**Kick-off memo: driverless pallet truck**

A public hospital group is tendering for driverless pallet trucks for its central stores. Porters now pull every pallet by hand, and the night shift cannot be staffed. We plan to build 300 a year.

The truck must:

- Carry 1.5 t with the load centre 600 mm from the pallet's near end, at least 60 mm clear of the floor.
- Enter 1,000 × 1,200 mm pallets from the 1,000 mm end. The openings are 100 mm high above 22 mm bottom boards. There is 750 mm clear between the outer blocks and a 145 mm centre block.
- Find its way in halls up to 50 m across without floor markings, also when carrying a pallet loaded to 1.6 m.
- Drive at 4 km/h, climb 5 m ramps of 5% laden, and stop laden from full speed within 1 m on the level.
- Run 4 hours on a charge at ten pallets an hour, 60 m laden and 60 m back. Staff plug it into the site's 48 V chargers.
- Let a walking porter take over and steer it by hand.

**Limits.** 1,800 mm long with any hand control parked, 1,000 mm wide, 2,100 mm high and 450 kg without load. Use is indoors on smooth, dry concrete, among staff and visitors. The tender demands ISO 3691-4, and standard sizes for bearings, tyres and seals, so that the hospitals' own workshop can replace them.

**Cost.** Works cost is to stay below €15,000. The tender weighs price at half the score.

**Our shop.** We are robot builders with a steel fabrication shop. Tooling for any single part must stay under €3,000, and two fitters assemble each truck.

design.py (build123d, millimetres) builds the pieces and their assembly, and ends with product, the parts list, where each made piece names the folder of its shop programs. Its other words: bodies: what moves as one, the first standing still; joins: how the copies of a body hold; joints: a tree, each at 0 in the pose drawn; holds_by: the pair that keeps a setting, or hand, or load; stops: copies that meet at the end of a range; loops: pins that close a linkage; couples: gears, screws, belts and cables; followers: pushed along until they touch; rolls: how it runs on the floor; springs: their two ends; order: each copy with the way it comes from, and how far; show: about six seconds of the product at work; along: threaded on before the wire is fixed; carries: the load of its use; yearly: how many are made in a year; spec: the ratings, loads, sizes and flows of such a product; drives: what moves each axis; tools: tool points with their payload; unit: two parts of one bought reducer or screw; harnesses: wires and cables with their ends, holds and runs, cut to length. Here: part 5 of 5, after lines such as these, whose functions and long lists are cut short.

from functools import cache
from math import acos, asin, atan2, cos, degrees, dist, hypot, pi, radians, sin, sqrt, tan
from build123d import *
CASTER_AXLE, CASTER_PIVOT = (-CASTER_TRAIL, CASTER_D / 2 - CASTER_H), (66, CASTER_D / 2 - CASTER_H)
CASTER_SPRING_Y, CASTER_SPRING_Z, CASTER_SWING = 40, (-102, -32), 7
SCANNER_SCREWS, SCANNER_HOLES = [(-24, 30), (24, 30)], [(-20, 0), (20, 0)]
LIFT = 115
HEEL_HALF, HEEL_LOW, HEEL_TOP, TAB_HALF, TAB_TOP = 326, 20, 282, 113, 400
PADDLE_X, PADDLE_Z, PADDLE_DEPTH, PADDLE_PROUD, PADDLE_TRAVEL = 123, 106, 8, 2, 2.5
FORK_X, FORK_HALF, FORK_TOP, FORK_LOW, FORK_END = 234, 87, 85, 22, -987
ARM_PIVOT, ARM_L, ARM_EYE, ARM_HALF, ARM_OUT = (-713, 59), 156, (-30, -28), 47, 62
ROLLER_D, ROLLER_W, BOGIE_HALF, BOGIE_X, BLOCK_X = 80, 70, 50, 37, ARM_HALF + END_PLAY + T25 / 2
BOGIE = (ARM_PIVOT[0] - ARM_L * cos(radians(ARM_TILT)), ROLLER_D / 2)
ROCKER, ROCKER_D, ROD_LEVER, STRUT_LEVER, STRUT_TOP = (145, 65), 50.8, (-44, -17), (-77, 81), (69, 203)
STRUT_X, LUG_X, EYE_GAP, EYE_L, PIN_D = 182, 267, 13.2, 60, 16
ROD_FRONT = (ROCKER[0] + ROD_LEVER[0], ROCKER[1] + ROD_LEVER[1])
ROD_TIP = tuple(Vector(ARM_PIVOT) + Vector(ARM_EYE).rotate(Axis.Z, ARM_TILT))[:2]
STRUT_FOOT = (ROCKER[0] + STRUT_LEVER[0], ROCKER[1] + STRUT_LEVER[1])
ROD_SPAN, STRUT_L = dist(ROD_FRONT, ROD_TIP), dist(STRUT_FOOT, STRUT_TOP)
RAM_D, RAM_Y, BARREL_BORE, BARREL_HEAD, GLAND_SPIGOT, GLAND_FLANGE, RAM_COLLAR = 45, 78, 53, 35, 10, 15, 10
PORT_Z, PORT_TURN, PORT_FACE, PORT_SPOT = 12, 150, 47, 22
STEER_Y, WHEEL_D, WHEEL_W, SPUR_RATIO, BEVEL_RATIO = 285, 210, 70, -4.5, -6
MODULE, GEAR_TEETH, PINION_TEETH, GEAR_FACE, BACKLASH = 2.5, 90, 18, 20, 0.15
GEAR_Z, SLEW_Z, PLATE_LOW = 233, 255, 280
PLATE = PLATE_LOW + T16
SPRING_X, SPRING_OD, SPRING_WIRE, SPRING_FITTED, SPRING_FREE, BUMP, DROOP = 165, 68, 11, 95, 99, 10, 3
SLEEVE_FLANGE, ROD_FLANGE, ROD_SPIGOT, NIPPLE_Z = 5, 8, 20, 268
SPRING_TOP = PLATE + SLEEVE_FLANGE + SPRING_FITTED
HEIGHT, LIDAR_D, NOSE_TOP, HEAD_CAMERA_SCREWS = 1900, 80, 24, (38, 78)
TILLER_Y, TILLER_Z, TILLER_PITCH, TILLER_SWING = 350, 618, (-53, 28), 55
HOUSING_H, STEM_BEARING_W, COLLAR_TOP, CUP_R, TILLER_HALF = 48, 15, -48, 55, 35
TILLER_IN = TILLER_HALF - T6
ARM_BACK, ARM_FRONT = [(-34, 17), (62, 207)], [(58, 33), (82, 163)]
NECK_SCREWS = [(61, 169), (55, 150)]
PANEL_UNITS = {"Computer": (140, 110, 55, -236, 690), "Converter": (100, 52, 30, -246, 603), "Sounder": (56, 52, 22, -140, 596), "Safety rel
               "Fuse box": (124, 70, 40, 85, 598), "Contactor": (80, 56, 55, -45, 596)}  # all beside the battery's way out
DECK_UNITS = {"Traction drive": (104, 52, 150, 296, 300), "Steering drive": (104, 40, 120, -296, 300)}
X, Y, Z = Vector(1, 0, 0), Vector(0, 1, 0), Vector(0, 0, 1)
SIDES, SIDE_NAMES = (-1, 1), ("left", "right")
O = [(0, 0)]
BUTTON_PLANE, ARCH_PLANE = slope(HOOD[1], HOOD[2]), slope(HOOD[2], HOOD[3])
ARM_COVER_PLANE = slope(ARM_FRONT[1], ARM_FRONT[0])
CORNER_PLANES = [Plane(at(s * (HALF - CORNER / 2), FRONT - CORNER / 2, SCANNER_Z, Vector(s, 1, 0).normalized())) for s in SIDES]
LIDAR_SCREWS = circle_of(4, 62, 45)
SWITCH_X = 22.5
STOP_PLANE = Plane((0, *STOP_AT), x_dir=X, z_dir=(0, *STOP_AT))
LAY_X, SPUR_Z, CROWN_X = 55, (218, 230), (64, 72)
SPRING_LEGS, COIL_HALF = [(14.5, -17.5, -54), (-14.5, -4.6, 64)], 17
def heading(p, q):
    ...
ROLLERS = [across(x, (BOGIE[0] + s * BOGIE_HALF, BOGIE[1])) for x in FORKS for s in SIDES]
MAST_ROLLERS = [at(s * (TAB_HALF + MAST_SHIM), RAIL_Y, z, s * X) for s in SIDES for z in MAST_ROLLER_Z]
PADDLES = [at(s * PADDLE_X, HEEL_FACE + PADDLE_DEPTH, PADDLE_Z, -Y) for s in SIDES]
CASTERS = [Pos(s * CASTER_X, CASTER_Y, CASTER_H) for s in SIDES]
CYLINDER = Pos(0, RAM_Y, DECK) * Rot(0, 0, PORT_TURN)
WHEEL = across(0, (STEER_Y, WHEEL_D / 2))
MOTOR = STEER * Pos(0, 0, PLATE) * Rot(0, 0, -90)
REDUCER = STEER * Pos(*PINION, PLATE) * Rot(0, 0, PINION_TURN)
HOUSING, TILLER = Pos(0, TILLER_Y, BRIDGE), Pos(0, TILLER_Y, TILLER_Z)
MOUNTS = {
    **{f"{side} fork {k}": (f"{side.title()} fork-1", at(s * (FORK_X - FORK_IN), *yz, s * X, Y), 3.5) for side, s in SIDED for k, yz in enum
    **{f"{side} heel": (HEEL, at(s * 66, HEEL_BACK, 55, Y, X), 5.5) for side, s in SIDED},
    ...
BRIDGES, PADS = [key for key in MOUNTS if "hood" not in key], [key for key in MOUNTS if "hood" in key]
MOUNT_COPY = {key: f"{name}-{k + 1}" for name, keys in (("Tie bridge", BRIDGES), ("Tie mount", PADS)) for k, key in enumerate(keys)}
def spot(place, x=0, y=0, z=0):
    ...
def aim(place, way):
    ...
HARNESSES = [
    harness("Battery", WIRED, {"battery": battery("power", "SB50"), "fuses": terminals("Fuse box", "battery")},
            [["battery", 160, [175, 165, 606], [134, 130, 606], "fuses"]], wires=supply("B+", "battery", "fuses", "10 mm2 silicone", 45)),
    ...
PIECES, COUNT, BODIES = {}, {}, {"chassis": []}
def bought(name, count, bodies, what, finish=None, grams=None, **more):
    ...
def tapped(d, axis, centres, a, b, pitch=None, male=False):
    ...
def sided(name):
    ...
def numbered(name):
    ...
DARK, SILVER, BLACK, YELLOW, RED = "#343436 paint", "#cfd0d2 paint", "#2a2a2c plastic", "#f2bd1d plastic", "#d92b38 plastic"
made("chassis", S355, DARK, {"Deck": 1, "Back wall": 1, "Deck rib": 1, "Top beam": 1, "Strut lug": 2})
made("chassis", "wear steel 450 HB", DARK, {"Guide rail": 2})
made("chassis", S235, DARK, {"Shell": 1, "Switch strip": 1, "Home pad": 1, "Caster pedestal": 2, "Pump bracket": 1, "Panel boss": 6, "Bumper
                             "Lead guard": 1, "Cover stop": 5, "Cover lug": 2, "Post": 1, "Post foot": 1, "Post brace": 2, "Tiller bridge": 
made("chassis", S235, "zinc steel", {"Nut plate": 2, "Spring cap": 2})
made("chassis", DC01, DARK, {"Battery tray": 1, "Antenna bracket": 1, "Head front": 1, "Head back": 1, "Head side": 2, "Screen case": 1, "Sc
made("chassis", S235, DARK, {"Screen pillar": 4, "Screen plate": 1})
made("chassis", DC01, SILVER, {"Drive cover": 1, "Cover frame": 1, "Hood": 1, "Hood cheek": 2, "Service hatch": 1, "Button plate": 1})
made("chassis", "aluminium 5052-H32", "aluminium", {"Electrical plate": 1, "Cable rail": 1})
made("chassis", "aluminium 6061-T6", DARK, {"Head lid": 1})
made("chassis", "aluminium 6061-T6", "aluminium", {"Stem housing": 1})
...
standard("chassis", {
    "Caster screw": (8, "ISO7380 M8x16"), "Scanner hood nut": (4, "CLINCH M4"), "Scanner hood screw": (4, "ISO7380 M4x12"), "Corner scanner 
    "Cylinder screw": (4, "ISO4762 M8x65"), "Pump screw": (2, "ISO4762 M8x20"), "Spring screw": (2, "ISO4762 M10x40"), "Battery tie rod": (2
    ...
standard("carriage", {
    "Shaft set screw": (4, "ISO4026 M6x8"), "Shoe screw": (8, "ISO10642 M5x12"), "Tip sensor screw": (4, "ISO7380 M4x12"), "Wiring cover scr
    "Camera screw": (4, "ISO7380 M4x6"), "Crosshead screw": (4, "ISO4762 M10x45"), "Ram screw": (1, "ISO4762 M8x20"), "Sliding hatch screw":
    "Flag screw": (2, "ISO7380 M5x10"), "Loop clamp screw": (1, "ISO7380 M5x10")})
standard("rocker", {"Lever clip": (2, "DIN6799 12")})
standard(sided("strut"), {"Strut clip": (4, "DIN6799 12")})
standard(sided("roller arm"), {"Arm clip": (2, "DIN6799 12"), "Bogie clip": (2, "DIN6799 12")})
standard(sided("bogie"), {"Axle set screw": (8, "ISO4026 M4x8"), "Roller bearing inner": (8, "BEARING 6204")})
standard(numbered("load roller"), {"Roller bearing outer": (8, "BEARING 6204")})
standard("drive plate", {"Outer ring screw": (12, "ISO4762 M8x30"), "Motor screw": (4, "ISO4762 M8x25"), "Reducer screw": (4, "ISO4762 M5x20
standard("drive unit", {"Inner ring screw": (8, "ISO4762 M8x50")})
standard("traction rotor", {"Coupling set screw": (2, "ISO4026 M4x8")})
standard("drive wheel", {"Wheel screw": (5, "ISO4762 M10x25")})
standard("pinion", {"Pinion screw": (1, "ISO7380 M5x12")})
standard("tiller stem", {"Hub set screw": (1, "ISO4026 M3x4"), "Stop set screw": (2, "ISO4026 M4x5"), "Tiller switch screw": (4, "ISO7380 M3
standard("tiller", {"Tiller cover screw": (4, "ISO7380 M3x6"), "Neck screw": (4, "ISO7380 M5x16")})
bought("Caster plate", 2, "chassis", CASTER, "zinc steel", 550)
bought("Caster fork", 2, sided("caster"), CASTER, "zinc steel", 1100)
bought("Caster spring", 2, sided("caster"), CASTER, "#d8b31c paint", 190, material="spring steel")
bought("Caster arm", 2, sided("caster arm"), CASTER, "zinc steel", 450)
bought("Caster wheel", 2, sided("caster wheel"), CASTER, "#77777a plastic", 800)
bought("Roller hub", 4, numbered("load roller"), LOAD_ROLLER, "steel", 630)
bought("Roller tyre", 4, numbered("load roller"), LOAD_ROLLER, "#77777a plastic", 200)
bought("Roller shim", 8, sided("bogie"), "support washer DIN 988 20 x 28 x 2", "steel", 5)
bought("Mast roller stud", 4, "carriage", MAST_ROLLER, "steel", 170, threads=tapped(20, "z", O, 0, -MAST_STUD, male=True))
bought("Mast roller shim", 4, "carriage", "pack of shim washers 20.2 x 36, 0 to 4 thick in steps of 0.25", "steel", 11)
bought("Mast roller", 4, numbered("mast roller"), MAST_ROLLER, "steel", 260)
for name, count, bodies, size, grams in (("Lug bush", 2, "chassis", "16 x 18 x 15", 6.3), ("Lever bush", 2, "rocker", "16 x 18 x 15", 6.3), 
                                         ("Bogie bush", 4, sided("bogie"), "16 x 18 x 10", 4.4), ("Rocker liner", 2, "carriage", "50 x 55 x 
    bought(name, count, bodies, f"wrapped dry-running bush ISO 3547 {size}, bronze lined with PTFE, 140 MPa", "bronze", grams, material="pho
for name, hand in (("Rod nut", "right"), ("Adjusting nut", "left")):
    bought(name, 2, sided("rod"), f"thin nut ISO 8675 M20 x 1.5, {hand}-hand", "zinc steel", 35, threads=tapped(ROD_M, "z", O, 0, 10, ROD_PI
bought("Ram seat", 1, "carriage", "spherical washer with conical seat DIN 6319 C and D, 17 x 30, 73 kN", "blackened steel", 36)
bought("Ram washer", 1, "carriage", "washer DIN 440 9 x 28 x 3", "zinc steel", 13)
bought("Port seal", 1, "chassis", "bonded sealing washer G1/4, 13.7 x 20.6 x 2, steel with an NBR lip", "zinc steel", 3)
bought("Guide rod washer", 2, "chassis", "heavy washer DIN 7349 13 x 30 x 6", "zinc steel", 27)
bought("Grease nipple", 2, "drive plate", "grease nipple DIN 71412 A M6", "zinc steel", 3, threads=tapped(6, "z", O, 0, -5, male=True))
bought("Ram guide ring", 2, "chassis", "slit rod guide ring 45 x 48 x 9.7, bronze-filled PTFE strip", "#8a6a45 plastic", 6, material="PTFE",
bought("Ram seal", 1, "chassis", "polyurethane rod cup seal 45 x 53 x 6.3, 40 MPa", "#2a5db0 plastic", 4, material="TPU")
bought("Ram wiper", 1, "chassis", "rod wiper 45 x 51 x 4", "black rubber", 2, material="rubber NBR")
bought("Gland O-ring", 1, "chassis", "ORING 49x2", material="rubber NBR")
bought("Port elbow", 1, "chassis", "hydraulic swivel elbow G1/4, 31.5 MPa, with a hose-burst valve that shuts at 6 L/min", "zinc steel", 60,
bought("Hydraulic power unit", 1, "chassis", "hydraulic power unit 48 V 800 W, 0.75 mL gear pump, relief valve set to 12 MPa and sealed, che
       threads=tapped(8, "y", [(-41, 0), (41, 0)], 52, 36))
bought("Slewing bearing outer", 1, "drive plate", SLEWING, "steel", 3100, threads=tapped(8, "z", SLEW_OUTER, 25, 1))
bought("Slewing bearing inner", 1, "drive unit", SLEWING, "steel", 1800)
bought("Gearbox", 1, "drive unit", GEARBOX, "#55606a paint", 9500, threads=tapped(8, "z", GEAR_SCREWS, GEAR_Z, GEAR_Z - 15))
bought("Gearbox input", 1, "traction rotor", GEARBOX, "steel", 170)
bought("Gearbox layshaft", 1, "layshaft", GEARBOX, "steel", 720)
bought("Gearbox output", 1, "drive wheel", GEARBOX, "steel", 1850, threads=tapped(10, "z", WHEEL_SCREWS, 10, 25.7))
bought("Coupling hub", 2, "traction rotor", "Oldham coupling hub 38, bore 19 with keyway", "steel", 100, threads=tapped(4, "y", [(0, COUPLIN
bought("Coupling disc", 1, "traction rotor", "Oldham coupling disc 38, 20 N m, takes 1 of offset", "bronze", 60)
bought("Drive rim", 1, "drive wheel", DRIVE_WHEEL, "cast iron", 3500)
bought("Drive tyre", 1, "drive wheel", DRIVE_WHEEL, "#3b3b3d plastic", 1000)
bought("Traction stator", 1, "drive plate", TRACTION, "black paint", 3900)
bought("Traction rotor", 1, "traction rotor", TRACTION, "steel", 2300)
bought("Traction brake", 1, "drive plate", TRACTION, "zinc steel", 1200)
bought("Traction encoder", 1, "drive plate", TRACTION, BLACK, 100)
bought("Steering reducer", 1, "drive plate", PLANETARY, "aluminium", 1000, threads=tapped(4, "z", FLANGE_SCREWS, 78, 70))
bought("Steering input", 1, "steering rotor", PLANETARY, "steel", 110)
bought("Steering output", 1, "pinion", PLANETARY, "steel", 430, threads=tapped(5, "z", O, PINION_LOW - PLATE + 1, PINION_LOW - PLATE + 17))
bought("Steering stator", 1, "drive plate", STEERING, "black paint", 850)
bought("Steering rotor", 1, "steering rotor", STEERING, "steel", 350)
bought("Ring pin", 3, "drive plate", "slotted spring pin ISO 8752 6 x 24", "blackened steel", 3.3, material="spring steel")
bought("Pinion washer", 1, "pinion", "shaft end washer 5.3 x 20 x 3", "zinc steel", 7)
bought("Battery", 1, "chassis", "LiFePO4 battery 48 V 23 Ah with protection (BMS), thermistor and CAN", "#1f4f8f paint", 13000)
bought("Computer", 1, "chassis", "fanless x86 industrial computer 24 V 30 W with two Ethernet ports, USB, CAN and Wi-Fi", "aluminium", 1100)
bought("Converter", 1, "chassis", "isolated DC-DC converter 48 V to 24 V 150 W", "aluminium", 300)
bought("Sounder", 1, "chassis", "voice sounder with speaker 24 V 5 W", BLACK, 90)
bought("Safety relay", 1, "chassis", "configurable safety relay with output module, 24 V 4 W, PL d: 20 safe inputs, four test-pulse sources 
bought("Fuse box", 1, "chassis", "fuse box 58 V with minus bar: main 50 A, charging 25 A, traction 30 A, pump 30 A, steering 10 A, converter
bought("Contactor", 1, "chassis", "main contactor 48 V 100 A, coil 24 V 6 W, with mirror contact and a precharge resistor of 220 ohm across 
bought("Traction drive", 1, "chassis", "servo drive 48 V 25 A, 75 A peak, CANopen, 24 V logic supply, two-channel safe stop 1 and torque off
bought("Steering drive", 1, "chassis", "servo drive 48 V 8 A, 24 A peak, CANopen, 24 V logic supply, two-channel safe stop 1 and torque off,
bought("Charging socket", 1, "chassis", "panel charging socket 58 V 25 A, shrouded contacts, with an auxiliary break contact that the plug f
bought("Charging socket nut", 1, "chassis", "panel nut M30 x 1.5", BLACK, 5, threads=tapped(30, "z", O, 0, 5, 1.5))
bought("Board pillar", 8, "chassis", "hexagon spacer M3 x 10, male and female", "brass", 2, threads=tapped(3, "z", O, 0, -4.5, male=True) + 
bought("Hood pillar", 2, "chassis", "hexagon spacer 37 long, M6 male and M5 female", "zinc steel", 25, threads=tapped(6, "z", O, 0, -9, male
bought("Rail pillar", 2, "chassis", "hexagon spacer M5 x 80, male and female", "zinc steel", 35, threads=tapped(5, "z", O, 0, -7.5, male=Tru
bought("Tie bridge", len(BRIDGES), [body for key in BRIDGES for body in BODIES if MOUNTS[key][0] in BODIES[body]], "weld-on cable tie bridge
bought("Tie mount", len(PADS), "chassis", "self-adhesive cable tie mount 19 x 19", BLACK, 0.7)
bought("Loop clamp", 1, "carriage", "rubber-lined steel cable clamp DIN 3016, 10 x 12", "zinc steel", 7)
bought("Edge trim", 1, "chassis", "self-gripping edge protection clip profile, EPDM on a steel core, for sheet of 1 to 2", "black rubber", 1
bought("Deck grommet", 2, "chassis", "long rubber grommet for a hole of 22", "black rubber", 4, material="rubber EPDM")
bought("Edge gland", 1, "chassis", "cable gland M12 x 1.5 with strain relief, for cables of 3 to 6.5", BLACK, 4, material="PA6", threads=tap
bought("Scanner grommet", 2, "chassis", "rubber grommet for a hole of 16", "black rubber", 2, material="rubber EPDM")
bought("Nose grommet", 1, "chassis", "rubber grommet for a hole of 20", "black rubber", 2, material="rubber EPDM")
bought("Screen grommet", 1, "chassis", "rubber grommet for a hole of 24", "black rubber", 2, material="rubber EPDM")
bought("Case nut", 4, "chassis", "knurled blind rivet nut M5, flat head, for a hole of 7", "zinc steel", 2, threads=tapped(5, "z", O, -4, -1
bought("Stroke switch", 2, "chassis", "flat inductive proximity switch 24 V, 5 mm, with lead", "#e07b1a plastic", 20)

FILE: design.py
bought("Home switch", 1, "chassis", "flat inductive proximity switch 24 V, 5 mm, M8 socket", "#e07b1a plastic", 20)
bought("Bumper edge", 1, "chassis", "self-adhesive safety contact edge 22 x 13, 24 V, a chain of break contacts, with a moulded-in lead out of its back", "black rubber", 420, material="rubber EPDM")
bought("Corner scanner", 2, "chassis", "safety laser scanner 24 V 3 W, 270 degrees, switched field sets and warning output, 8-pin M8 socket", "#111112 plastic", 300, threads=tapped(4, "z", SCANNER_HOLES, 0, 9))
bought("Tip sensor", 2, "carriage", "photoelectric area sensor for fork tips 24 V 1.5 W, M8 socket", "#111112 plastic", 130, threads=tapped(4, "z", SCANNER_HOLES, 0, 9))
PALLET_SWITCH = "flat pallet contact switch 24 V with a sprung steel flap, JST socket at either side"
bought("Pallet switch", 2, "carriage", PALLET_SWITCH, "#343436 plastic", 25)
bought("Pallet flap", 2, sided("flap"), PALLET_SWITCH, DARK, 26)
PALLET_CAMERA = "depth camera 84 x 26 x 24, USB 5 V 2 W"
bought("Pallet camera", 1, "carriage", PALLET_CAMERA, BLACK, 75, threads=tapped(4, "z", [(-20, 0), (20, 0)], 0, 10))
bought("Camera lenses", 1, "carriage", PALLET_CAMERA, "#8a3d8f plastic", 2)
bought("Head camera", 1, "chassis", "depth camera 62 x 26 x 45, USB 5 V 2 W", "#111112 plastic", 70, threads=tapped(4, "z", [(0, -20), (0, 20)], 0, -10))
NAVIGATION = "navigation lidar 60 m, single plane, 360 degrees, 24 V 8 W, with supply and Ethernet sockets in its foot"
bought("Lidar", 1, "chassis", NAVIGATION, "#454547 paint", 520, threads=tapped(5, "z", LIDAR_SCREWS, 0, 9))
bought("Lidar window", 1, "chassis", NAVIGATION, "#e0324b plastic", 35)
bought("Lidar cap", 1, "chassis", NAVIGATION, "#454547 paint", 25)
bought("Lidar socket", 3, "chassis", NAVIGATION, "chrome", 12)
bought("Side lamp", 2, "chassis", "LED direction lamp 24 V 2 W, M12 neck, JST socket", "#343436 plastic", 35, threads=tapped(12, "z", O, 0, -10, 1, True))
bought("Lamp nut", 2, "chassis", "panel nut M12 x 1", "brass", 4, threads=tapped(12, "z", O, 0, 4, 1))
bought("Monitor", 1, "chassis", "open-frame web touch panel 11 inch, 24 V 8 W, Ethernet", "#2c4f78 plastic", 850)
NECK = tapped(22, "z", O, 0, -16, 1, True)
bought("Emergency stop button", 2, "chassis", "latching emergency stop mushroom, 22 mm", RED, 35, threads=NECK)
bought("Start button", 1, "chassis", "green mushroom push button, 22 mm", "#4fae5c plastic", 30, threads=NECK)
bought("Pause button", 1, "chassis", "red mushroom push button, 22 mm", RED, 30, threads=NECK)
bought("Power button", 1, "chassis", "blue latching push button, 22 mm", "#1b8fa8 plastic", 20, threads=NECK)
bought("Stop contact block", 2, "chassis", "contact block with ring nut, two break contacts, 24 V 3 A", BLACK, 25, threads=tapped(22, "z", O, 0, -16, 1))
bought("Button contact block", 3, "chassis", "contact block with ring nut, one make contact, 60 V 1 A", BLACK, 20, threads=tapped(22, "z", O, 0, -16, 1))
bought("Antenna", 2, "chassis", "Wi-Fi rod antenna with SMA bulkhead and coax lead", "#111112 plastic", 8, threads=tapped(6, "z", O, 0, -10, 0.7, True))
bought("Antenna nut", 2, "chassis", "SMA bulkhead nut", "brass", 0.7, threads=tapped(6, "z", O, 0, 2, 0.7))

STEM_BEARING = "taper roller bearing 32005 X, 25 x 47 x 15, static rating 32 kN, packed with grease"
bought("Stem bearing outer", 2, "chassis", STEM_BEARING, "steel", 40)
bought("Stem bearing inner", 2, "tiller stem", STEM_BEARING, "steel", 72)
ANGLE_SENSOR = "hollow shaft absolute encoder, bore 25, 24 V, CANopen"
bought("Tiller encoder", 1, "chassis", ANGLE_SENSOR, BLACK, 60)
bought("Tiller encoder hub", 1, "tiller stem", ANGLE_SENSOR, "aluminium", 19, threads=tapped(3, "y", [(0, -21)], 17, 12.5))
bought("Stem circlip", 1, "tiller stem", "circlip DIN 471 25 x 1.2", "blackened steel", 2, material="spring steel", flexible=True)
bought("Boot", 1, "chassis", "ribbed rubber boot 68 x 92 x 48", "black rubber", 90, material="rubber EPDM")
MICRO_SWITCH = "roller plunger micro switch 24 V 1 A, solder lugs"
bought("Tiller switch", 2, "tiller stem", MICRO_SWITCH, BLACK, 8)
bought("Switch plunger", 2, sided("plunger"), MICRO_SWITCH, "steel", 2)
bought("Tiller spring", 1, "tiller stem", "torsion spring, wire 4.2, 40 outside, 7 coils, 0.07 N m a degree, 4.2 N m as drawn", "blackened steel", 98, material="spring steel")
bought("Swing stop pin", 2, "chassis", "slotted spring pin ISO 8752 6 x 24", "blackened steel", 3.3, material="spring steel")
bought("Pitch stop pin", 1, "tiller stem", "hardened dowel pin ISO 8734 12 m6 x 90", "blackened steel", 80, material="bearing steel 100Cr6")
bought("Tiller pin washer", 1, "tiller stem", "washer DIN 440 9 x 28 x 3", "blackened steel", 13)
TILLER_HEAD = "tiller control head 24 V, CAN, with throttles and keys; belly switch and manual / automatic key switch on wires of their own"
bought("Tiller head", 1, "tiller", TILLER_HEAD, BLACK, 1250, material="PA6-GF30", threads=[t for s in SIDES for t in tapped(5, "x", NECK_SCREWS, s * (TILLER_IN - 0.1), s * (TILLER_IN - 12))])
for name, count, finish, grams in (("Belly pad", 1, RED, 60), ("Mode switch", 1, "chrome", 20), ("Left throttle", 1, YELLOW, 25), ("Right throttle", 1, YELLOW, 25), ("Horn key", 1, YELLOW, 10), ("Tiller key", 6, YELLOW, 2)):
    bought(name, count, "tiller", TILLER_HEAD, finish, grams)


def each(*names):
    """All copies of these pieces; a copy or a group stands for itself."""
    return [copy for name in names for copy in ([f"{name}-{k + 1}" for k in range(COUNT[name])] if name in COUNT else [name])]


def share(name, k, among=2):
    """The k-th of equal shares of a piece's copies."""
    size = COUNT[name] // among
    return each(name)[k * size:(k + 1) * size]


def joined(how, host, *names):
    hosts = each(host)
    return [[copy, hosts[k * len(hosts) // len(each(name))], how] for name in names for k, copy in enumerate(each(name))]


def put(way, travel, *names):
    return {"put": each(*names), "from": list(Vector(way).normalized()), "travel": travel}


def lead(path, *names):
    return {"put": each(*names), "path": [list(move) for move in path]}


def pair(travel, *names, way=X):
    """The left copies from the left, the right ones from the right."""
    return [put(s * way, travel, *share(name, k)) for name in names for k, s in enumerate(SIDES)]


def group(name, first, *steps):
    return {"group": name, "steps": [{"put": each(*first)}, *steps]}


def hinge(name, on_body, at_point, axis=X, moves=None, **more):
    return {"name": name, "type": "hinge", "on": on_body, "moves": moves or name, "at": list(at_point), "axis": list(axis), **more}


def mounts(word, *way_out):
    """The tie bridges or mounts with this word in their name."""
    return [lead([8 * Vector(aim(place, Z)), *way_out], MOUNT_COPY[key]) for key, (_, place, _) in MOUNTS.items() if word in key]


def roller_steps(n):
    bearings = [[f"Roller bearing {part}-{2 * n + k}" for part in ("inner", "outer")] for k in (1, 2)]
    return [put(X, 30, f"Roller axle-{n + 1}"), put(X, 100, f"Roller shim-{2 * n + 1}"),
            group(f"roller {n + 1}", [f"Roller hub-{n + 1}", f"Roller tyre-{n + 1}"], put(-X, 30, *bearings[0]), put(X, 30, *bearings[1])),
            put(X, 100, f"@roller {n + 1}"), put(X, 30, f"Roller shim-{2 * n + 2}")]


def linkage(k):
    """One fork's roller arm with its bogie and its pull rod."""
    plates, bushes, liners = (share(name, k) for name in ("Bogie plate", "Arm bush", "Bogie bush"))
    eyes, nuts = ([f"{kind} {name}-{k + 1}" for kind in ("Rod", "Adjusting")] for name in ("eye", "nut"))
    along = Vector(0, *ROD_FRONT) - Vector(0, *ROD_TIP)
    return group(f"linkage {k + 1}", share("Roller arm", k), put(-X, 50, bushes[0]), put(X, 50, bushes[1]),
                 group(f"bogie {k + 1}", plates[:1], put(-X, 20, liners[0]), *roller_steps(2 * k), *roller_steps(2 * k + 1), put(X, 30, plates[1]), put(X, 20, liners[1]),
                       put(-Y, 40, *share("Axle set screw", 2 * k, 4)), put(Y, 40, *share("Axle set screw", 2 * k + 1, 4))),
                 put(-Z, 100, f"@bogie {k + 1}"), put(-X, 140, *share("Bogie pin", k)), put(-Z, 50, *share("Bogie clip", k)),
                 group(f"rod {k + 1}", share("Pull rod", k), put(-along, 50, nuts[0]), put(along, 50, nuts[1]), put(-along, 40, eyes[0]), put(along, 40, eyes[1]), put(X, 40, *share("Eye bush", k))),
                 put(-Z, 80, f"@rod {k + 1}"), put(-X, 120, *share("Arm pin", k)), put(-Z, 50, *share("Arm clip", k)))


def scanner_steps(k):
    out = CORNER_PLANES[k].z_dir
    return [group(f"scanner {k + 1}", share("Scanner hood", k), lead([10 * out, -50 * Z], *share("Scanner hood nut", k)), put(-Z, 60, *share("Corner scanner", k)), put(Z, 20, *share("Corner scanner screw", k))),
            put(out, 60, f"@scanner {k + 1}"), put(-out, 20, *share("Scanner hood screw", k)), put(-out, 20, *share("Scanner grommet", k))]


HEAD_PARTS = ["Tiller head", "Belly pad", "Mode switch", "Left throttle", "Right throttle", "Horn key", "Tiller key"]
ORDER = [
    {"put": ["Deck-1"]}, put(Z, 30, "Deck rib", "Pump bracket", "Battery tray"), put(-Z, 30, "Strut lug", "Caster pedestal"),
    group("wall", ["Back wall"], put(Y, 30, "Guide rail", "Panel boss", "Top beam"), put(Y, 30, "Switch strip", "Antenna bracket")), put(-Y, 150, "@wall"), put(Y, 450, "Shell"), put(-Y, 30, "Home pad"),
    put(Z, 40, "Cover stop", "Cover lug"), *mounts("wall", 330 * Z), *mounts("corner", -200 * Z), *mounts("edge", -200 * Z), *mounts("home", -200 * Z),
    group("bumper", ["Bumper plate"], put(Z, 30, "Bumper rail")), put(Y, 200, "@bumper"), put(Z, 30, "Lead guard"), put(Z, 40, "Bumper edge"), *pair(30, "Lug bush"),
    put(Z, 120, "Deck grommet"), put(-X, 20, "Edge gland"),
    *scanner_steps(0), *scanner_steps(1), put(-Y, 30, "Home switch"), put(-Y, 30, "Home switch screw"),
    group("carriage", ["Heel plate"], put(Y, 30, "Carriage cheek", "Rocker lug"), put(-Y, 30, "Left fork", "Right fork"), put(-Y, 30, "Fork nose"), *mounts("fork", -60 * Z), *mounts("heel", 360 * Z),
          put(-Z, 70, "Nose cheek", "Pivot block"), put(-Z, 70, "Fork rib"),
          group("rocker", ["Rocker shaft"], *pair(130, "Strut lever"), put(-X, 90, "Rod lever-2"), put(X, 90, "Rod lever-3"), put(-X, 60, "Rod lever-1"), put(X, 60, "Rod lever-4"), *pair(30, "Lever bush")),
          put(Y, 150, "@rocker"), *[step for k, s in enumerate(SIDES) for step in (group(f"cup {k + 1}", share("Rocker bush", k), put(-s * X, 40, *share("Rocker liner", k))), put(s * X, 50, f"@cup {k + 1}"))],
          *pair(50, "Rocker bush screw"),
          linkage(0), linkage(1), put(-Z, 100, "@linkage 1"), put(-Z, 100, "@linkage 2"), *pair(190, "Arm shaft"), put(Z, 30, "Shaft set screw"), *pair(62, "Lever pin", way=-X), put(-Y - Z, 60, "Lever clip"),
          *[step for k in (0, 1) for step in (group(f"tip {k + 1}", share("Tip shoe", k), put(Z, 40, *share("Tip sensor", k)), put(-Z, 20, *share("Tip sensor screw", k))), put(-Z, 80, f"@tip {k + 1}"))],
          *pair(20, "Shoe screw"), put(-Y, 20, "Pallet switch", "Pallet flap"), put(-Y, 20, "Pallet switch screw"),
          put(X, 20, "Left wiring cover"), put(-X, 20, "Right wiring cover"), *pair(20, "Wiring cover screw", way=-X),
          *pair(20, "Mast roller shim"), *[put(s * X, 35, *share("Mast roller stud", k), *share("Mast roller", k)) for k, s in enumerate(SIDES)], *pair(20, "Mast roller nut", way=-X)),
    put(-Z, 420, "@carriage"), put(-Z, 220, "Strut plate"), *[lead([50 * s * X, 135 * Y, -230 * Z], *share("Strut pin", k)) for k, s in enumerate(SIDES)], put(-Y, 20, "Strut clip"),
    group("camera", ["Camera bracket"], put(-Y, 30, "Pallet camera", "Camera lenses"), put(Y, 20, *share("Camera screw", 0))), lead([60 * Y, 100 * Z, 400 * Y], "@camera"), lead([60 * Y, 100 * Z, 400 * Y], *share("Camera screw", 1)),
    group("cylinder", ["Cylinder barrel"], put(Z, 150, "Ram"),
          group("gland", ["Cylinder gland"], {"put": each("Ram guide ring"), "in_place": "wound"},  # the strip is cut from the roll and curled into its groove
                put(Z, 30, "Ram seal"), put(Z, 20, "Ram wiper"), put(-Z, 20, "Gland O-ring")),
          put(Z, 180, "@gland"), *[put(X.rotate(Axis.Z, PORT_TURN), 30, name) for name in ("Port seal", "Port elbow")], put(Z, 50, "Ram seat")),
    put(Z, 300, "@cylinder"), lead([200 * Z, 400 * Y], "Cylinder screw"),
    group("crosshead", ["Crosshead"], put(-Y, 20, "Sliding hatch"), put(-Y, 20, "Sliding hatch screw"), put(-Z, 20, "Loop clamp"), put(-Z, 20, "Loop clamp screw")), lead([30 * Z, 150 * Y], "@crosshead"), put(Z, 60, "Crosshead screw"), put(Z, 20, "Ram washer"), put(Z, 40, "Ram screw"),
    put(Y, 20, "Stroke switch"), put(Y, 20, "Stroke switch screw"), put(Y, 40, "Switch flag"), put(Z, 20, "Flag screw"), lead([200 * Z, 400 * Y], "Hydraulic power unit"), put(Y, 30, "Pump screw"),
    *[lead([110 * Z, 400 * Y], name) for name in ("Battery tie rod-1", "Battery", "Battery tie rod-2")], put(Z, 30, "Battery bar"), put(Z, 20, "Battery nut"),
    put(Z, 30, "Guide rod"), put(-Z, 220, "Guide rod washer"), put(-Z, 220, "Guide rod screw"),
    group("drive", ["Gearbox", "Gearbox input", "Gearbox layshaft", "Gearbox output"], put(-X, 140, "Drive rim", "Drive tyre"), put(-X, 40, "Wheel screw"),
          put(Z, 30, "Coupling hub-1"), put(Y, 30, "Coupling set screw-1"), put(Z, 30, "Coupling disc"), put(Z, 70, "Steering gear"),
          put(Z, 50, "Slewing bearing inner", "Slewing bearing outer"), put(Z, 70, "Inner ring screw"), put(Z, 30, "Drive plate"), put(Z, 60, "Guide sleeve", "Ring pin"), put(Z, 40, "Outer ring screw"),
          group("motor", ["Traction stator", "Traction rotor", "Traction brake", "Traction encoder"], put(-Z, 40, "Coupling hub-2"), put(-X, 30, "Coupling set screw-2")),
          put(Z, 70, "@motor"), put(Z, 40, "Motor screw"), put(Y, 30, "Grease nipple"),
          put(Z, 90, "Steering reducer", "Steering input", "Steering output"), put(Z, 100, "Reducer screw"), put(Z, 40, "Steering stator", "Steering rotor"), put(Z, 120, "Steering motor screw"),
          put(-Z, 40, "Steering pinion"), put(-Z, 20, "Pinion washer"), put(-Z, 20, "Pinion screw")),
    put(Z, 600, "@drive"), put(Z, 110, "Suspension spring"), put(Z, 30, "Spring cap"), put(Z, 50, "Spring screw"),
    put(-Z, 150, "Caster plate", "Caster fork", "Caster spring", "Caster arm", "Caster wheel"), put(-Z, 150, "Caster screw"),
    put(Z, 260, *DECK_UNITS), put(Z, 20, *each("Unit screw")[12:]),
    group("electrics", ["Electrical plate"], put(Y, 30, *PANEL_UNITS), put(Y, 20, *each("Unit screw")[:12]), put(Y, 20, "Board pillar"), put(Y, 100, "IO board"), put(Y, 20, "Board screw"),
          put(Y, 20, "Rail pillar"), put(Y, 20, "Cable rail"), put(Y, 20, "Rail screw"), put(-Z, 10, "Edge trim")),
    put(Y, 260, "@electrics"), put(Y, 20, "Electrical plate screw"), put(X, 50, "Charging socket"), put(-X, 40, "Charging socket nut"),
    group("post", ["Post"], *mounts("post low", -60 * Z), *mounts("post high", 50 * Z), put(-Z, 30, "Post foot"), *pair(30, "Post brace"), put(Z, 80, "Nut plate"), *pair(20, "Nut plate screw", way=Y),
          put(Y, 20, "Case nut"), group("screen case", ["Screen case"], put(Y, 60, "Screen pillar", "Screen plate")), put(Y, 30, "@screen case"), put(Y, 60, "Case screw"), put(Y, 60, "Screen grommet"),
          group("head", ["Head back"], put(Y, 140, "Head side"), put(Y, 30, "Head front"), *pair(20, "Side lamp"), *pair(20, "Lamp nut", way=-X),
                group("nose", ["Camera nose"], lead([10 * Y, -40 * Z], "Nose nut"), put(-Z, 50, "Head camera"), put(Z, 30, "Head camera screw")), put(Y, 30, "@nose"), put(-Y, 20, "Nose screw"), put(-Y, 20, "Nose grommet")),
          put(Z, 50, "@head"), *pair(20, "Head screw", way=Y)),
    put(Z, 60, "@post"), put(Z, 30, "Foot screw"), put(Z, 20, "Hood pillar"),
    group("lidar", ["Head lid"], put(Z, 20, "Lidar", "Lidar window", "Lidar cap", "Lidar socket"), put(-Z, 30, "Lidar screw")), put(Z, 40, "@lidar"),
    put(-X, 20, "Lid screw-1"), put(X, 20, "Lid screw-2"), put(-Y, 20, "Lid screw-3"), put(Y, 40, "Monitor"), put(Y, 20, "Screen bezel"), put(Y, 20, "Bezel screw"),
    group("tiller", ["Tiller stem"], put(Z, 30, "Clevis cheek"), put(-Z, 40, "Drag spring"), put(-Z, 20, "Drag pad"),
          group("stem bearings", ["Stem housing"], put(Z, 20, "Swing stop pin"), put(-Z, 20, "Stem bearing inner-1", "Stem bearing outer-1"), put(Z, 50, "Bearing spacer"),
                put(Z, 20, "Stem bearing inner-2", "Stem bearing outer-2"), put(Z, 60, "Boot")),
          put(-Z, 90, "@stem bearings"), put(-Z, 40, "Stem circlip"), put(Z, 100, "Clevis cup"), put(Z, 90, "Tiller switch", "Switch plunger"), put(Z, 90, "Tiller switch screw"),
          group("return spring", ["Tiller spring"], put(X, 50, "Spring arbor")), put(Z, 90, "@return spring"),
          group("tiller arm", ["Tiller side-1"], put(X, 20, "Tiller cam-1"), put(X, 20, "Tiller back"), group("right side", ["Tiller side-2"], put(-X, 20, "Tiller cam-2")), put(X, 30, "@right side"), *mounts("tiller", 100 * Y)),
          lead([-3 * Y, 120 * Z], "@tiller arm"), put(Z, 60, "Friction washer"), put(X, 100, "Tiller pin"), put(-X, 20, "Tiller pin washer"), put(-X, 30, "Tiller pin screw"), put(X, 100, "Pitch stop pin"),
          put(STOP_PLANE.z_dir, 10, "Stop set screw"),
          put(Vector(0, *ARM_BACK[1]) - Vector(0, *ARM_BACK[0]), 90, *HEAD_PARTS), *pair(20, "Neck screw"),
          group("bridge", ["Tiller bridge"], *mounts("Steering", -100 * Y), *mounts("Traction", -100 * Y), *mounts("leg", 100 * Y), *mounts("bridge", 100 * Y)),
          put(-Z, 60, "@bridge"), put(-Z, 260, "Housing screw"), put(-Z, 260, "Tiller encoder", "Tiller encoder hub"), put(-Z, 260, "Tiller encoder screw"), put(Y, 60, "Hub set screw")),
    put(Z, 260, "@tiller"), put(Z, 260, "Bridge screw"), put(ARM_COVER_PLANE.z_dir - Z / 3, 20, "Tiller cover"), put(ARM_COVER_PLANE.z_dir, 15, "Tiller cover screw"),
    group("drive cover", ["Drive cover"], put(-Y, 160, "Cover frame")), put(Y, 200, "@drive cover"), put(Z, 20, "Drive cover screw"), put(Z, 20, "Antenna"), put(-Z, 20, "Antenna nut"),
    group("hood", ["Hood"], *pair(20, "Hood cheek"), put(-ARCH_PLANE.z_dir, 20, "Hatch nut"), put(BUTTON_PLANE.z_dir, 20, "Button plate"),
          put(BUTTON_PLANE.z_dir, 30, "Emergency stop button", "Start button", "Pause button", "Power button"), put(-BUTTON_PLANE.z_dir, 30, "Stop contact block", "Button contact block"),
          *mounts("hood", -100 * Z)),
    lead([340 * Z, 90 * Y, 700 * X], "@hood"), put(Z, 20, "Hood screw"), lead([3 * ARCH_PLANE.z_dir, 500 * X], "Service hatch"), put(ARCH_PLANE.z_dir, 20, "Service hatch screw"),
]

JOINS = [  # all screws go in with medium thread lock
    *joined("weld", "Deck", "Shell", "Back wall", "Deck rib", "Strut lug", "Caster pedestal", "Pump bracket", "Battery tray"),  # MIG fillet welds throughout; thin covers are TIG welded and ground
    *joined("weld", "Back wall", "Shell", "Guide rail", "Top beam", "Panel boss"), *joined("weld", "Shell", "Top beam", "Home pad", "Cover stop", "Cover lug"), *joined("weld", "Guide rail-1", "Switch strip"), *joined("weld", "Top beam", "Antenna bracket"),
    *joined("weld", "Bumper plate", "Bumper rail", "Shell"), *joined("weld", "Lead guard", "Bumper rail", "Shell"), *joined("glue", "Bumper rail", "Bumper edge"),
    *joined("weld", "Heel plate", "Carriage cheek", "Rocker lug", "Left fork", "Right fork", "Fork rib"), *joined("weld", "Fork nose", "Nose cheek"), *joined("weld", "Pivot block", "Fork rib"),
    *[join for k, fork in enumerate(("Left fork", "Right fork")) for join in joined("weld", fork, *share("Fork nose", k), *share("Pivot block", k), *share("Fork rib", k))],
    *joined("weld", "Rocker shaft", "Strut lever", "Rod lever"),  # fillets of 5 on both faces of each lever
    *joined("weld", "Hood", "Hood cheek"), *joined("weld", "Drive cover", "Cover frame"), *joined("weld", "Post foot", "Post", "Post brace"), *joined("weld", "Post", "Post brace"),
    *joined("weld", "Head front", "Head side"), *joined("weld", "Head back", "Head side"), *joined("weld", "Screen case", "Screen pillar", "Screen plate"),
    *joined("weld", "Tiller stem", "Clevis cheek"), *joined("weld", "Tiller back", "Tiller side"), *joined("weld", "Tiller side", "Tiller cam"),
    *joined("press", "Strut lug", "Lug bush"), *joined("press", "Strut lever", "Lever bush"), *joined("press", "Roller arm", "Arm bush"), *joined("press", "Bogie plate", "Bogie bush"),
    *[[f"Eye bush-{2 * k + n}", f"{kind} eye-{k + 1}", "press"] for k in (0, 1) for n, kind in ((1, "Rod"), (2, "Adjusting"))], *joined("press", "Rocker bush", "Rocker liner"),
    *joined("press", "Roller hub", "Roller bearing outer"), *joined("press", "Drive plate", "Guide sleeve", "Ring pin"), *joined("press", "Stem housing", "Stem bearing outer", "Swing stop pin"),
    *joined("press", "Stem housing", "Boot"),  # the boot's cuff is stretched on
    *joined("press", "Pitch stop pin", "Clevis cheek"),
    *joined("press", "Hood", "Hatch nut"), *joined("press", "Scanner hood", "Scanner hood nut"), *joined("press", "Camera nose", "Nose nut"),  # clinched into the sheet
    *joined("crimp", "Post", "Case nut"),  # rivet nuts, upset behind the wall
    *[[MOUNT_COPY[key], host, "glue" if key in PADS else "weld"] for key, (host, _, _) in MOUNTS.items()], *joined("clamp", "Cable rail", "Edge trim"),
]


def meet(p, a, q, b, near):
    """The point at a from p and b from q, on the side of near."""
    turn = acos((a * a + dist(p, q) ** 2 - b * b) / (2 * a * dist(p, q)))
    ways = [radians(heading(p, q)) + s * turn for s in SIDES]
    return min([(p[0] + a * cos(way), p[1] + a * sin(way)) for way in ways], key=lambda spot: dist(spot, near))


def raised(lift):
    """The forks at this height; the floor keeps the bogies level."""
    foot = meet(ROCKER, hypot(*STRUT_LEVER), (STRUT_TOP[0], STRUT_TOP[1] - lift), STRUT_L, (0, 0))
    front = tuple(Vector(ROCKER) + Vector(ROD_LEVER).rotate(Axis.Z, heading(ROCKER, foot) - heading(ROCKER, STRUT_FOOT)))[:2]
    swing = heading(ARM_PIVOT, ROD_TIP) - heading(ARM_PIVOT, meet(ARM_PIVOT, hypot(*ARM_EYE), front, ROD_SPAN, ROD_TIP))
    return {"lift": lift, **dict.fromkeys(sided("bogie"), round(swing, 1))}


product = {
    "name": "Autonomous pallet truck, 1.5 t",
    "yearly": 300,
    "pieces": PIECES,
    "bodies": BODIES,
    "joins": JOINS,

    "joints": [
        {"name": "lift", "type": "slide", "on": "chassis", "moves": "carriage", "at": [0, RAM_Y, TAB_TOP], "axis": list(Z), "range": [0, LIFT]},
        {"name": "suspension", "type": "slide", "on": "chassis", "moves": "drive plate", "at": [SPRING_X, STEER_Y, PLATE], "axis": list(Z), "range": [-DROOP, BUMP], "holds_by": "load"},
        hinge("steering", "drive plate", (0, STEER_Y, SLEW_Z), Z, "drive unit", range=[-90, 90]),
        hinge("drive wheel", "drive unit", WHEEL.position),
        hinge("layshaft", "drive unit", (LAY_X, STEER_Y, SPUR_Z[0]), Z),
        hinge("traction rotor", "drive plate", MOTOR.position, Z),
        hinge("pinion", "drive plate", REDUCER.position, Z),
        hinge("steering rotor", "drive plate", REDUCER.position + 100 * Z, Z),
        hinge("rocker", "carriage", (0, *ROCKER)),
        *[joint for side, s, caster in zip(SIDE_NAMES, SIDES, CASTERS) for joint in (
            hinge(f"{side} strut", "chassis", (s * STRUT_X, *STRUT_TOP)),
            hinge(f"{side} rod", "rocker", (s * FORK_X, *ROD_FRONT)),
            hinge(f"{side} roller arm", "carriage", (s * FORK_X, *ARM_PIVOT)),
            hinge(f"{side} bogie", f"{side} roller arm", (s * FORK_X, *BOGIE), range=[-57, 5], after={"lift": LIFT}, holds_by="load"),
            hinge(f"{side} caster", "chassis", caster.position, Z),
            hinge(f"{side} caster arm", f"{side} caster", spot(caster, 0, *CASTER_PIVOT), range=[-CASTER_SWING, 0], holds_by="load"),
            hinge(f"{side} caster wheel", f"{side} caster arm", spot(caster, 0, *CASTER_AXLE)))],
        *[{"name": name, "type": "slide", "on": "carriage", "moves": name, "at": spot(place, z=5), "axis": list(Y), "range": [0, PADDLE_TRAVEL], "holds_by": "load"} for name, place in zip(sided("flap"), PADDLES)],
        *[hinge(name, f"{SIDE_NAMES[k // 2]} bogie", ROLLERS[k].position) for k, name in enumerate(numbered("load roller"))],
        *[hinge(name, "carriage", (place * Pos(0, 0, 16)).position) for name, place in zip(numbered("mast roller"), MAST_ROLLERS)],
        hinge("tiller swivel", "chassis", HOUSING.position, Z, "tiller stem", range=[-TILLER_SWING, TILLER_SWING], holds_by=["Drag pad-1", "Stem housing-1"]),
        hinge("tiller pitch", "tiller stem", TILLER.position, X, "tiller", range=list(TILLER_PITCH), holds_by="hand", posed=True),  # let go, it rises to its upper stop, where its switch brakes the truck
        *[{"name": name, "type": "slide", "on": "tiller stem", "moves": name, "at": spot(TILLER, s * SWITCH_X, 0, COLLAR_TOP + 14), "axis": list(Z), "range": [-1.5, 0]} for name, s in zip(sided("plunger"), SIDES)],
    ],
    "followers": [{"joint": name, "between": [f"Switch plunger-{k + 1}", f"Tiller cam-{k + 1}"], "toward": 1} for k, name in enumerate(sided("plunger"))],
    "stops": [{"joint": joint, "at": value, "between": [f"{a}-1", f"{b}-1"]} for joint, value, a, b in (
        ("lift", 0, "Ram", "Cylinder barrel"), ("lift", LIFT, "Ram", "Cylinder gland"), ("suspension", -DROOP, "Guide sleeve", "Guide rod"), ("suspension", BUMP, "Guide sleeve", "Spring cap"),
        *[("tiller swivel", s * TILLER_SWING, "Tiller stem", "Swing stop pin") for s in SIDES], *[("tiller pitch", end, "Tiller side", "Pitch stop pin") for end in TILLER_PITCH])],
    "loops": [loop for side, s in zip(SIDE_NAMES, SIDES) for loop in (
        {"between": [f"{side} strut", "rocker"], "at": [s * STRUT_X, *STRUT_FOOT], "axis": list(X)},
        {"between": [f"{side} rod", f"{side} roller arm"], "at": [s * FORK_X, *ROD_TIP], "axis": list(X)})],
    "couples": [
        {"follows": "pinion", "drive": "steering", "ratio": -GEAR_TEETH / PINION_TEETH, "between": ["Steering pinion-1", "Steering gear-1"]},
        {"follows": "steering rotor", "drive": "pinion", "ratio": 40, "between": ["Steering input-1", "Steering output-1"], "unit": True},
        {"follows": "layshaft", "drive": "drive wheel", "ratio": BEVEL_RATIO, "between": ["Gearbox layshaft-1", "Gearbox output-1"], "unit": True},
        {"follows": "traction rotor", "drive": "layshaft", "ratio": SPUR_RATIO, "between": ["Gearbox input-1", "Gearbox layshaft-1"], "unit": True},
    ],
    "springs": [*[{"copy": f"Suspension spring-{k + 1}", "from": ["drive plate", [s * SPRING_X, STEER_Y, PLATE + SLEEVE_FLANGE]], "to": ["chassis", [s * SPRING_X, STEER_Y, SPRING_TOP]]} for k, s in enumerate(SIDES)],
                *[{"copy": f"Caster spring-{k + 1}", "from": [f"{side} caster arm", spot(caster, 0, CASTER_SPRING_Y, CASTER_SPRING_Z[0])], "to": [f"{side} caster", spot(caster, 0, CASTER_SPRING_Y, CASTER_SPRING_Z[1])]}
                  for k, (side, caster) in enumerate(zip(SIDE_NAMES, CASTERS))],
                {"copy": "Tiller spring-1", "from": ["tiller stem", list(TILLER.position + Vector(SPRING_LEGS[0]))], "to": ["tiller", list(TILLER.position + Vector(SPRING_LEGS[1]))]}],
    "rolls": {"along": list(Y), "driven_by": "drive wheel",
              "wheels": [["drive wheel", "Drive tyre-1"], *[list(w) for w in zip(numbered("load roller"), each("Roller tyre"))], *[list(w) for w in zip(sided("caster wheel"), each("Caster wheel"))]]},
    "drives": [
        {"joint": "drive wheel", "by": ["Traction stator-1", "Traction rotor-1"], "rated": 61, "peak": 170, "speed": 665, "brake": True, "with": "steering"},
        {"joint": "steering", "by": ["Steering stator-1", "Steering rotor-1"], "rated": 100, "peak": 150, "speed": 90, "brake": False},
        {"joint": "lift", "by": ["Cylinder gland-1", "Ram-1"], "rated": 19000, "peak": 19000, "speed": 27, "brake": True},  # the relief's 12 MPa on the 45 mm ram, where 1500 kg ask 10, or 11 with friction; it has no brake: the power unit's check valve holds the load
    ],
    "tools": [{"on": fork, "at": [s * (FORK_X + BLOCK_X), -600, FORK_TOP], "payload_kg": 750} for fork, s in zip(("Left fork-1", "Right fork-1"), SIDES)],  # the pallet lies on the whole fork
    "carries": [{"on": ["Left fork-1", "Right fork-1"], "newtons": 14715}],
    "harnesses": HARNESSES,
    "order": ORDER,
    "show": [
        {"move": {"tiller pitch": TILLER_PITCH[1]}, "seconds": 0.5},
        {"move": {"roll": -600}, "seconds": 1.5},
        *[{"move": raised(LIFT * k / 5), "seconds": 0.86, "steady": True} for k in range(1, 6)],
        {"move": {"roll": 0}, "seconds": 1.5},
        {"move": {"steering": 90, "tiller swivel": 45, "tiller pitch": -20}, "seconds": 1},
        {"move": {"steering": 0, "tiller swivel": 0, "tiller pitch": TILLER_PITCH[1]}, "seconds": 1},
        *[{"move": raised(LIFT * k / 5), "seconds": 0.86, "steady": True} for k in range(4, -1, -1)],
    ],
    "spec": {"grams": 380000,
             "volts": 48, "run_hours": 4, "size": [None, None, HEIGHT],
             "flows": [{"of": "oil", "bar": 160, "in": list((CYLINDER * Pos(65, 0, PORT_Z + 9)).position), "out": list((CYLINDER * Pos(-22, 0, -50)).position)}]},
}
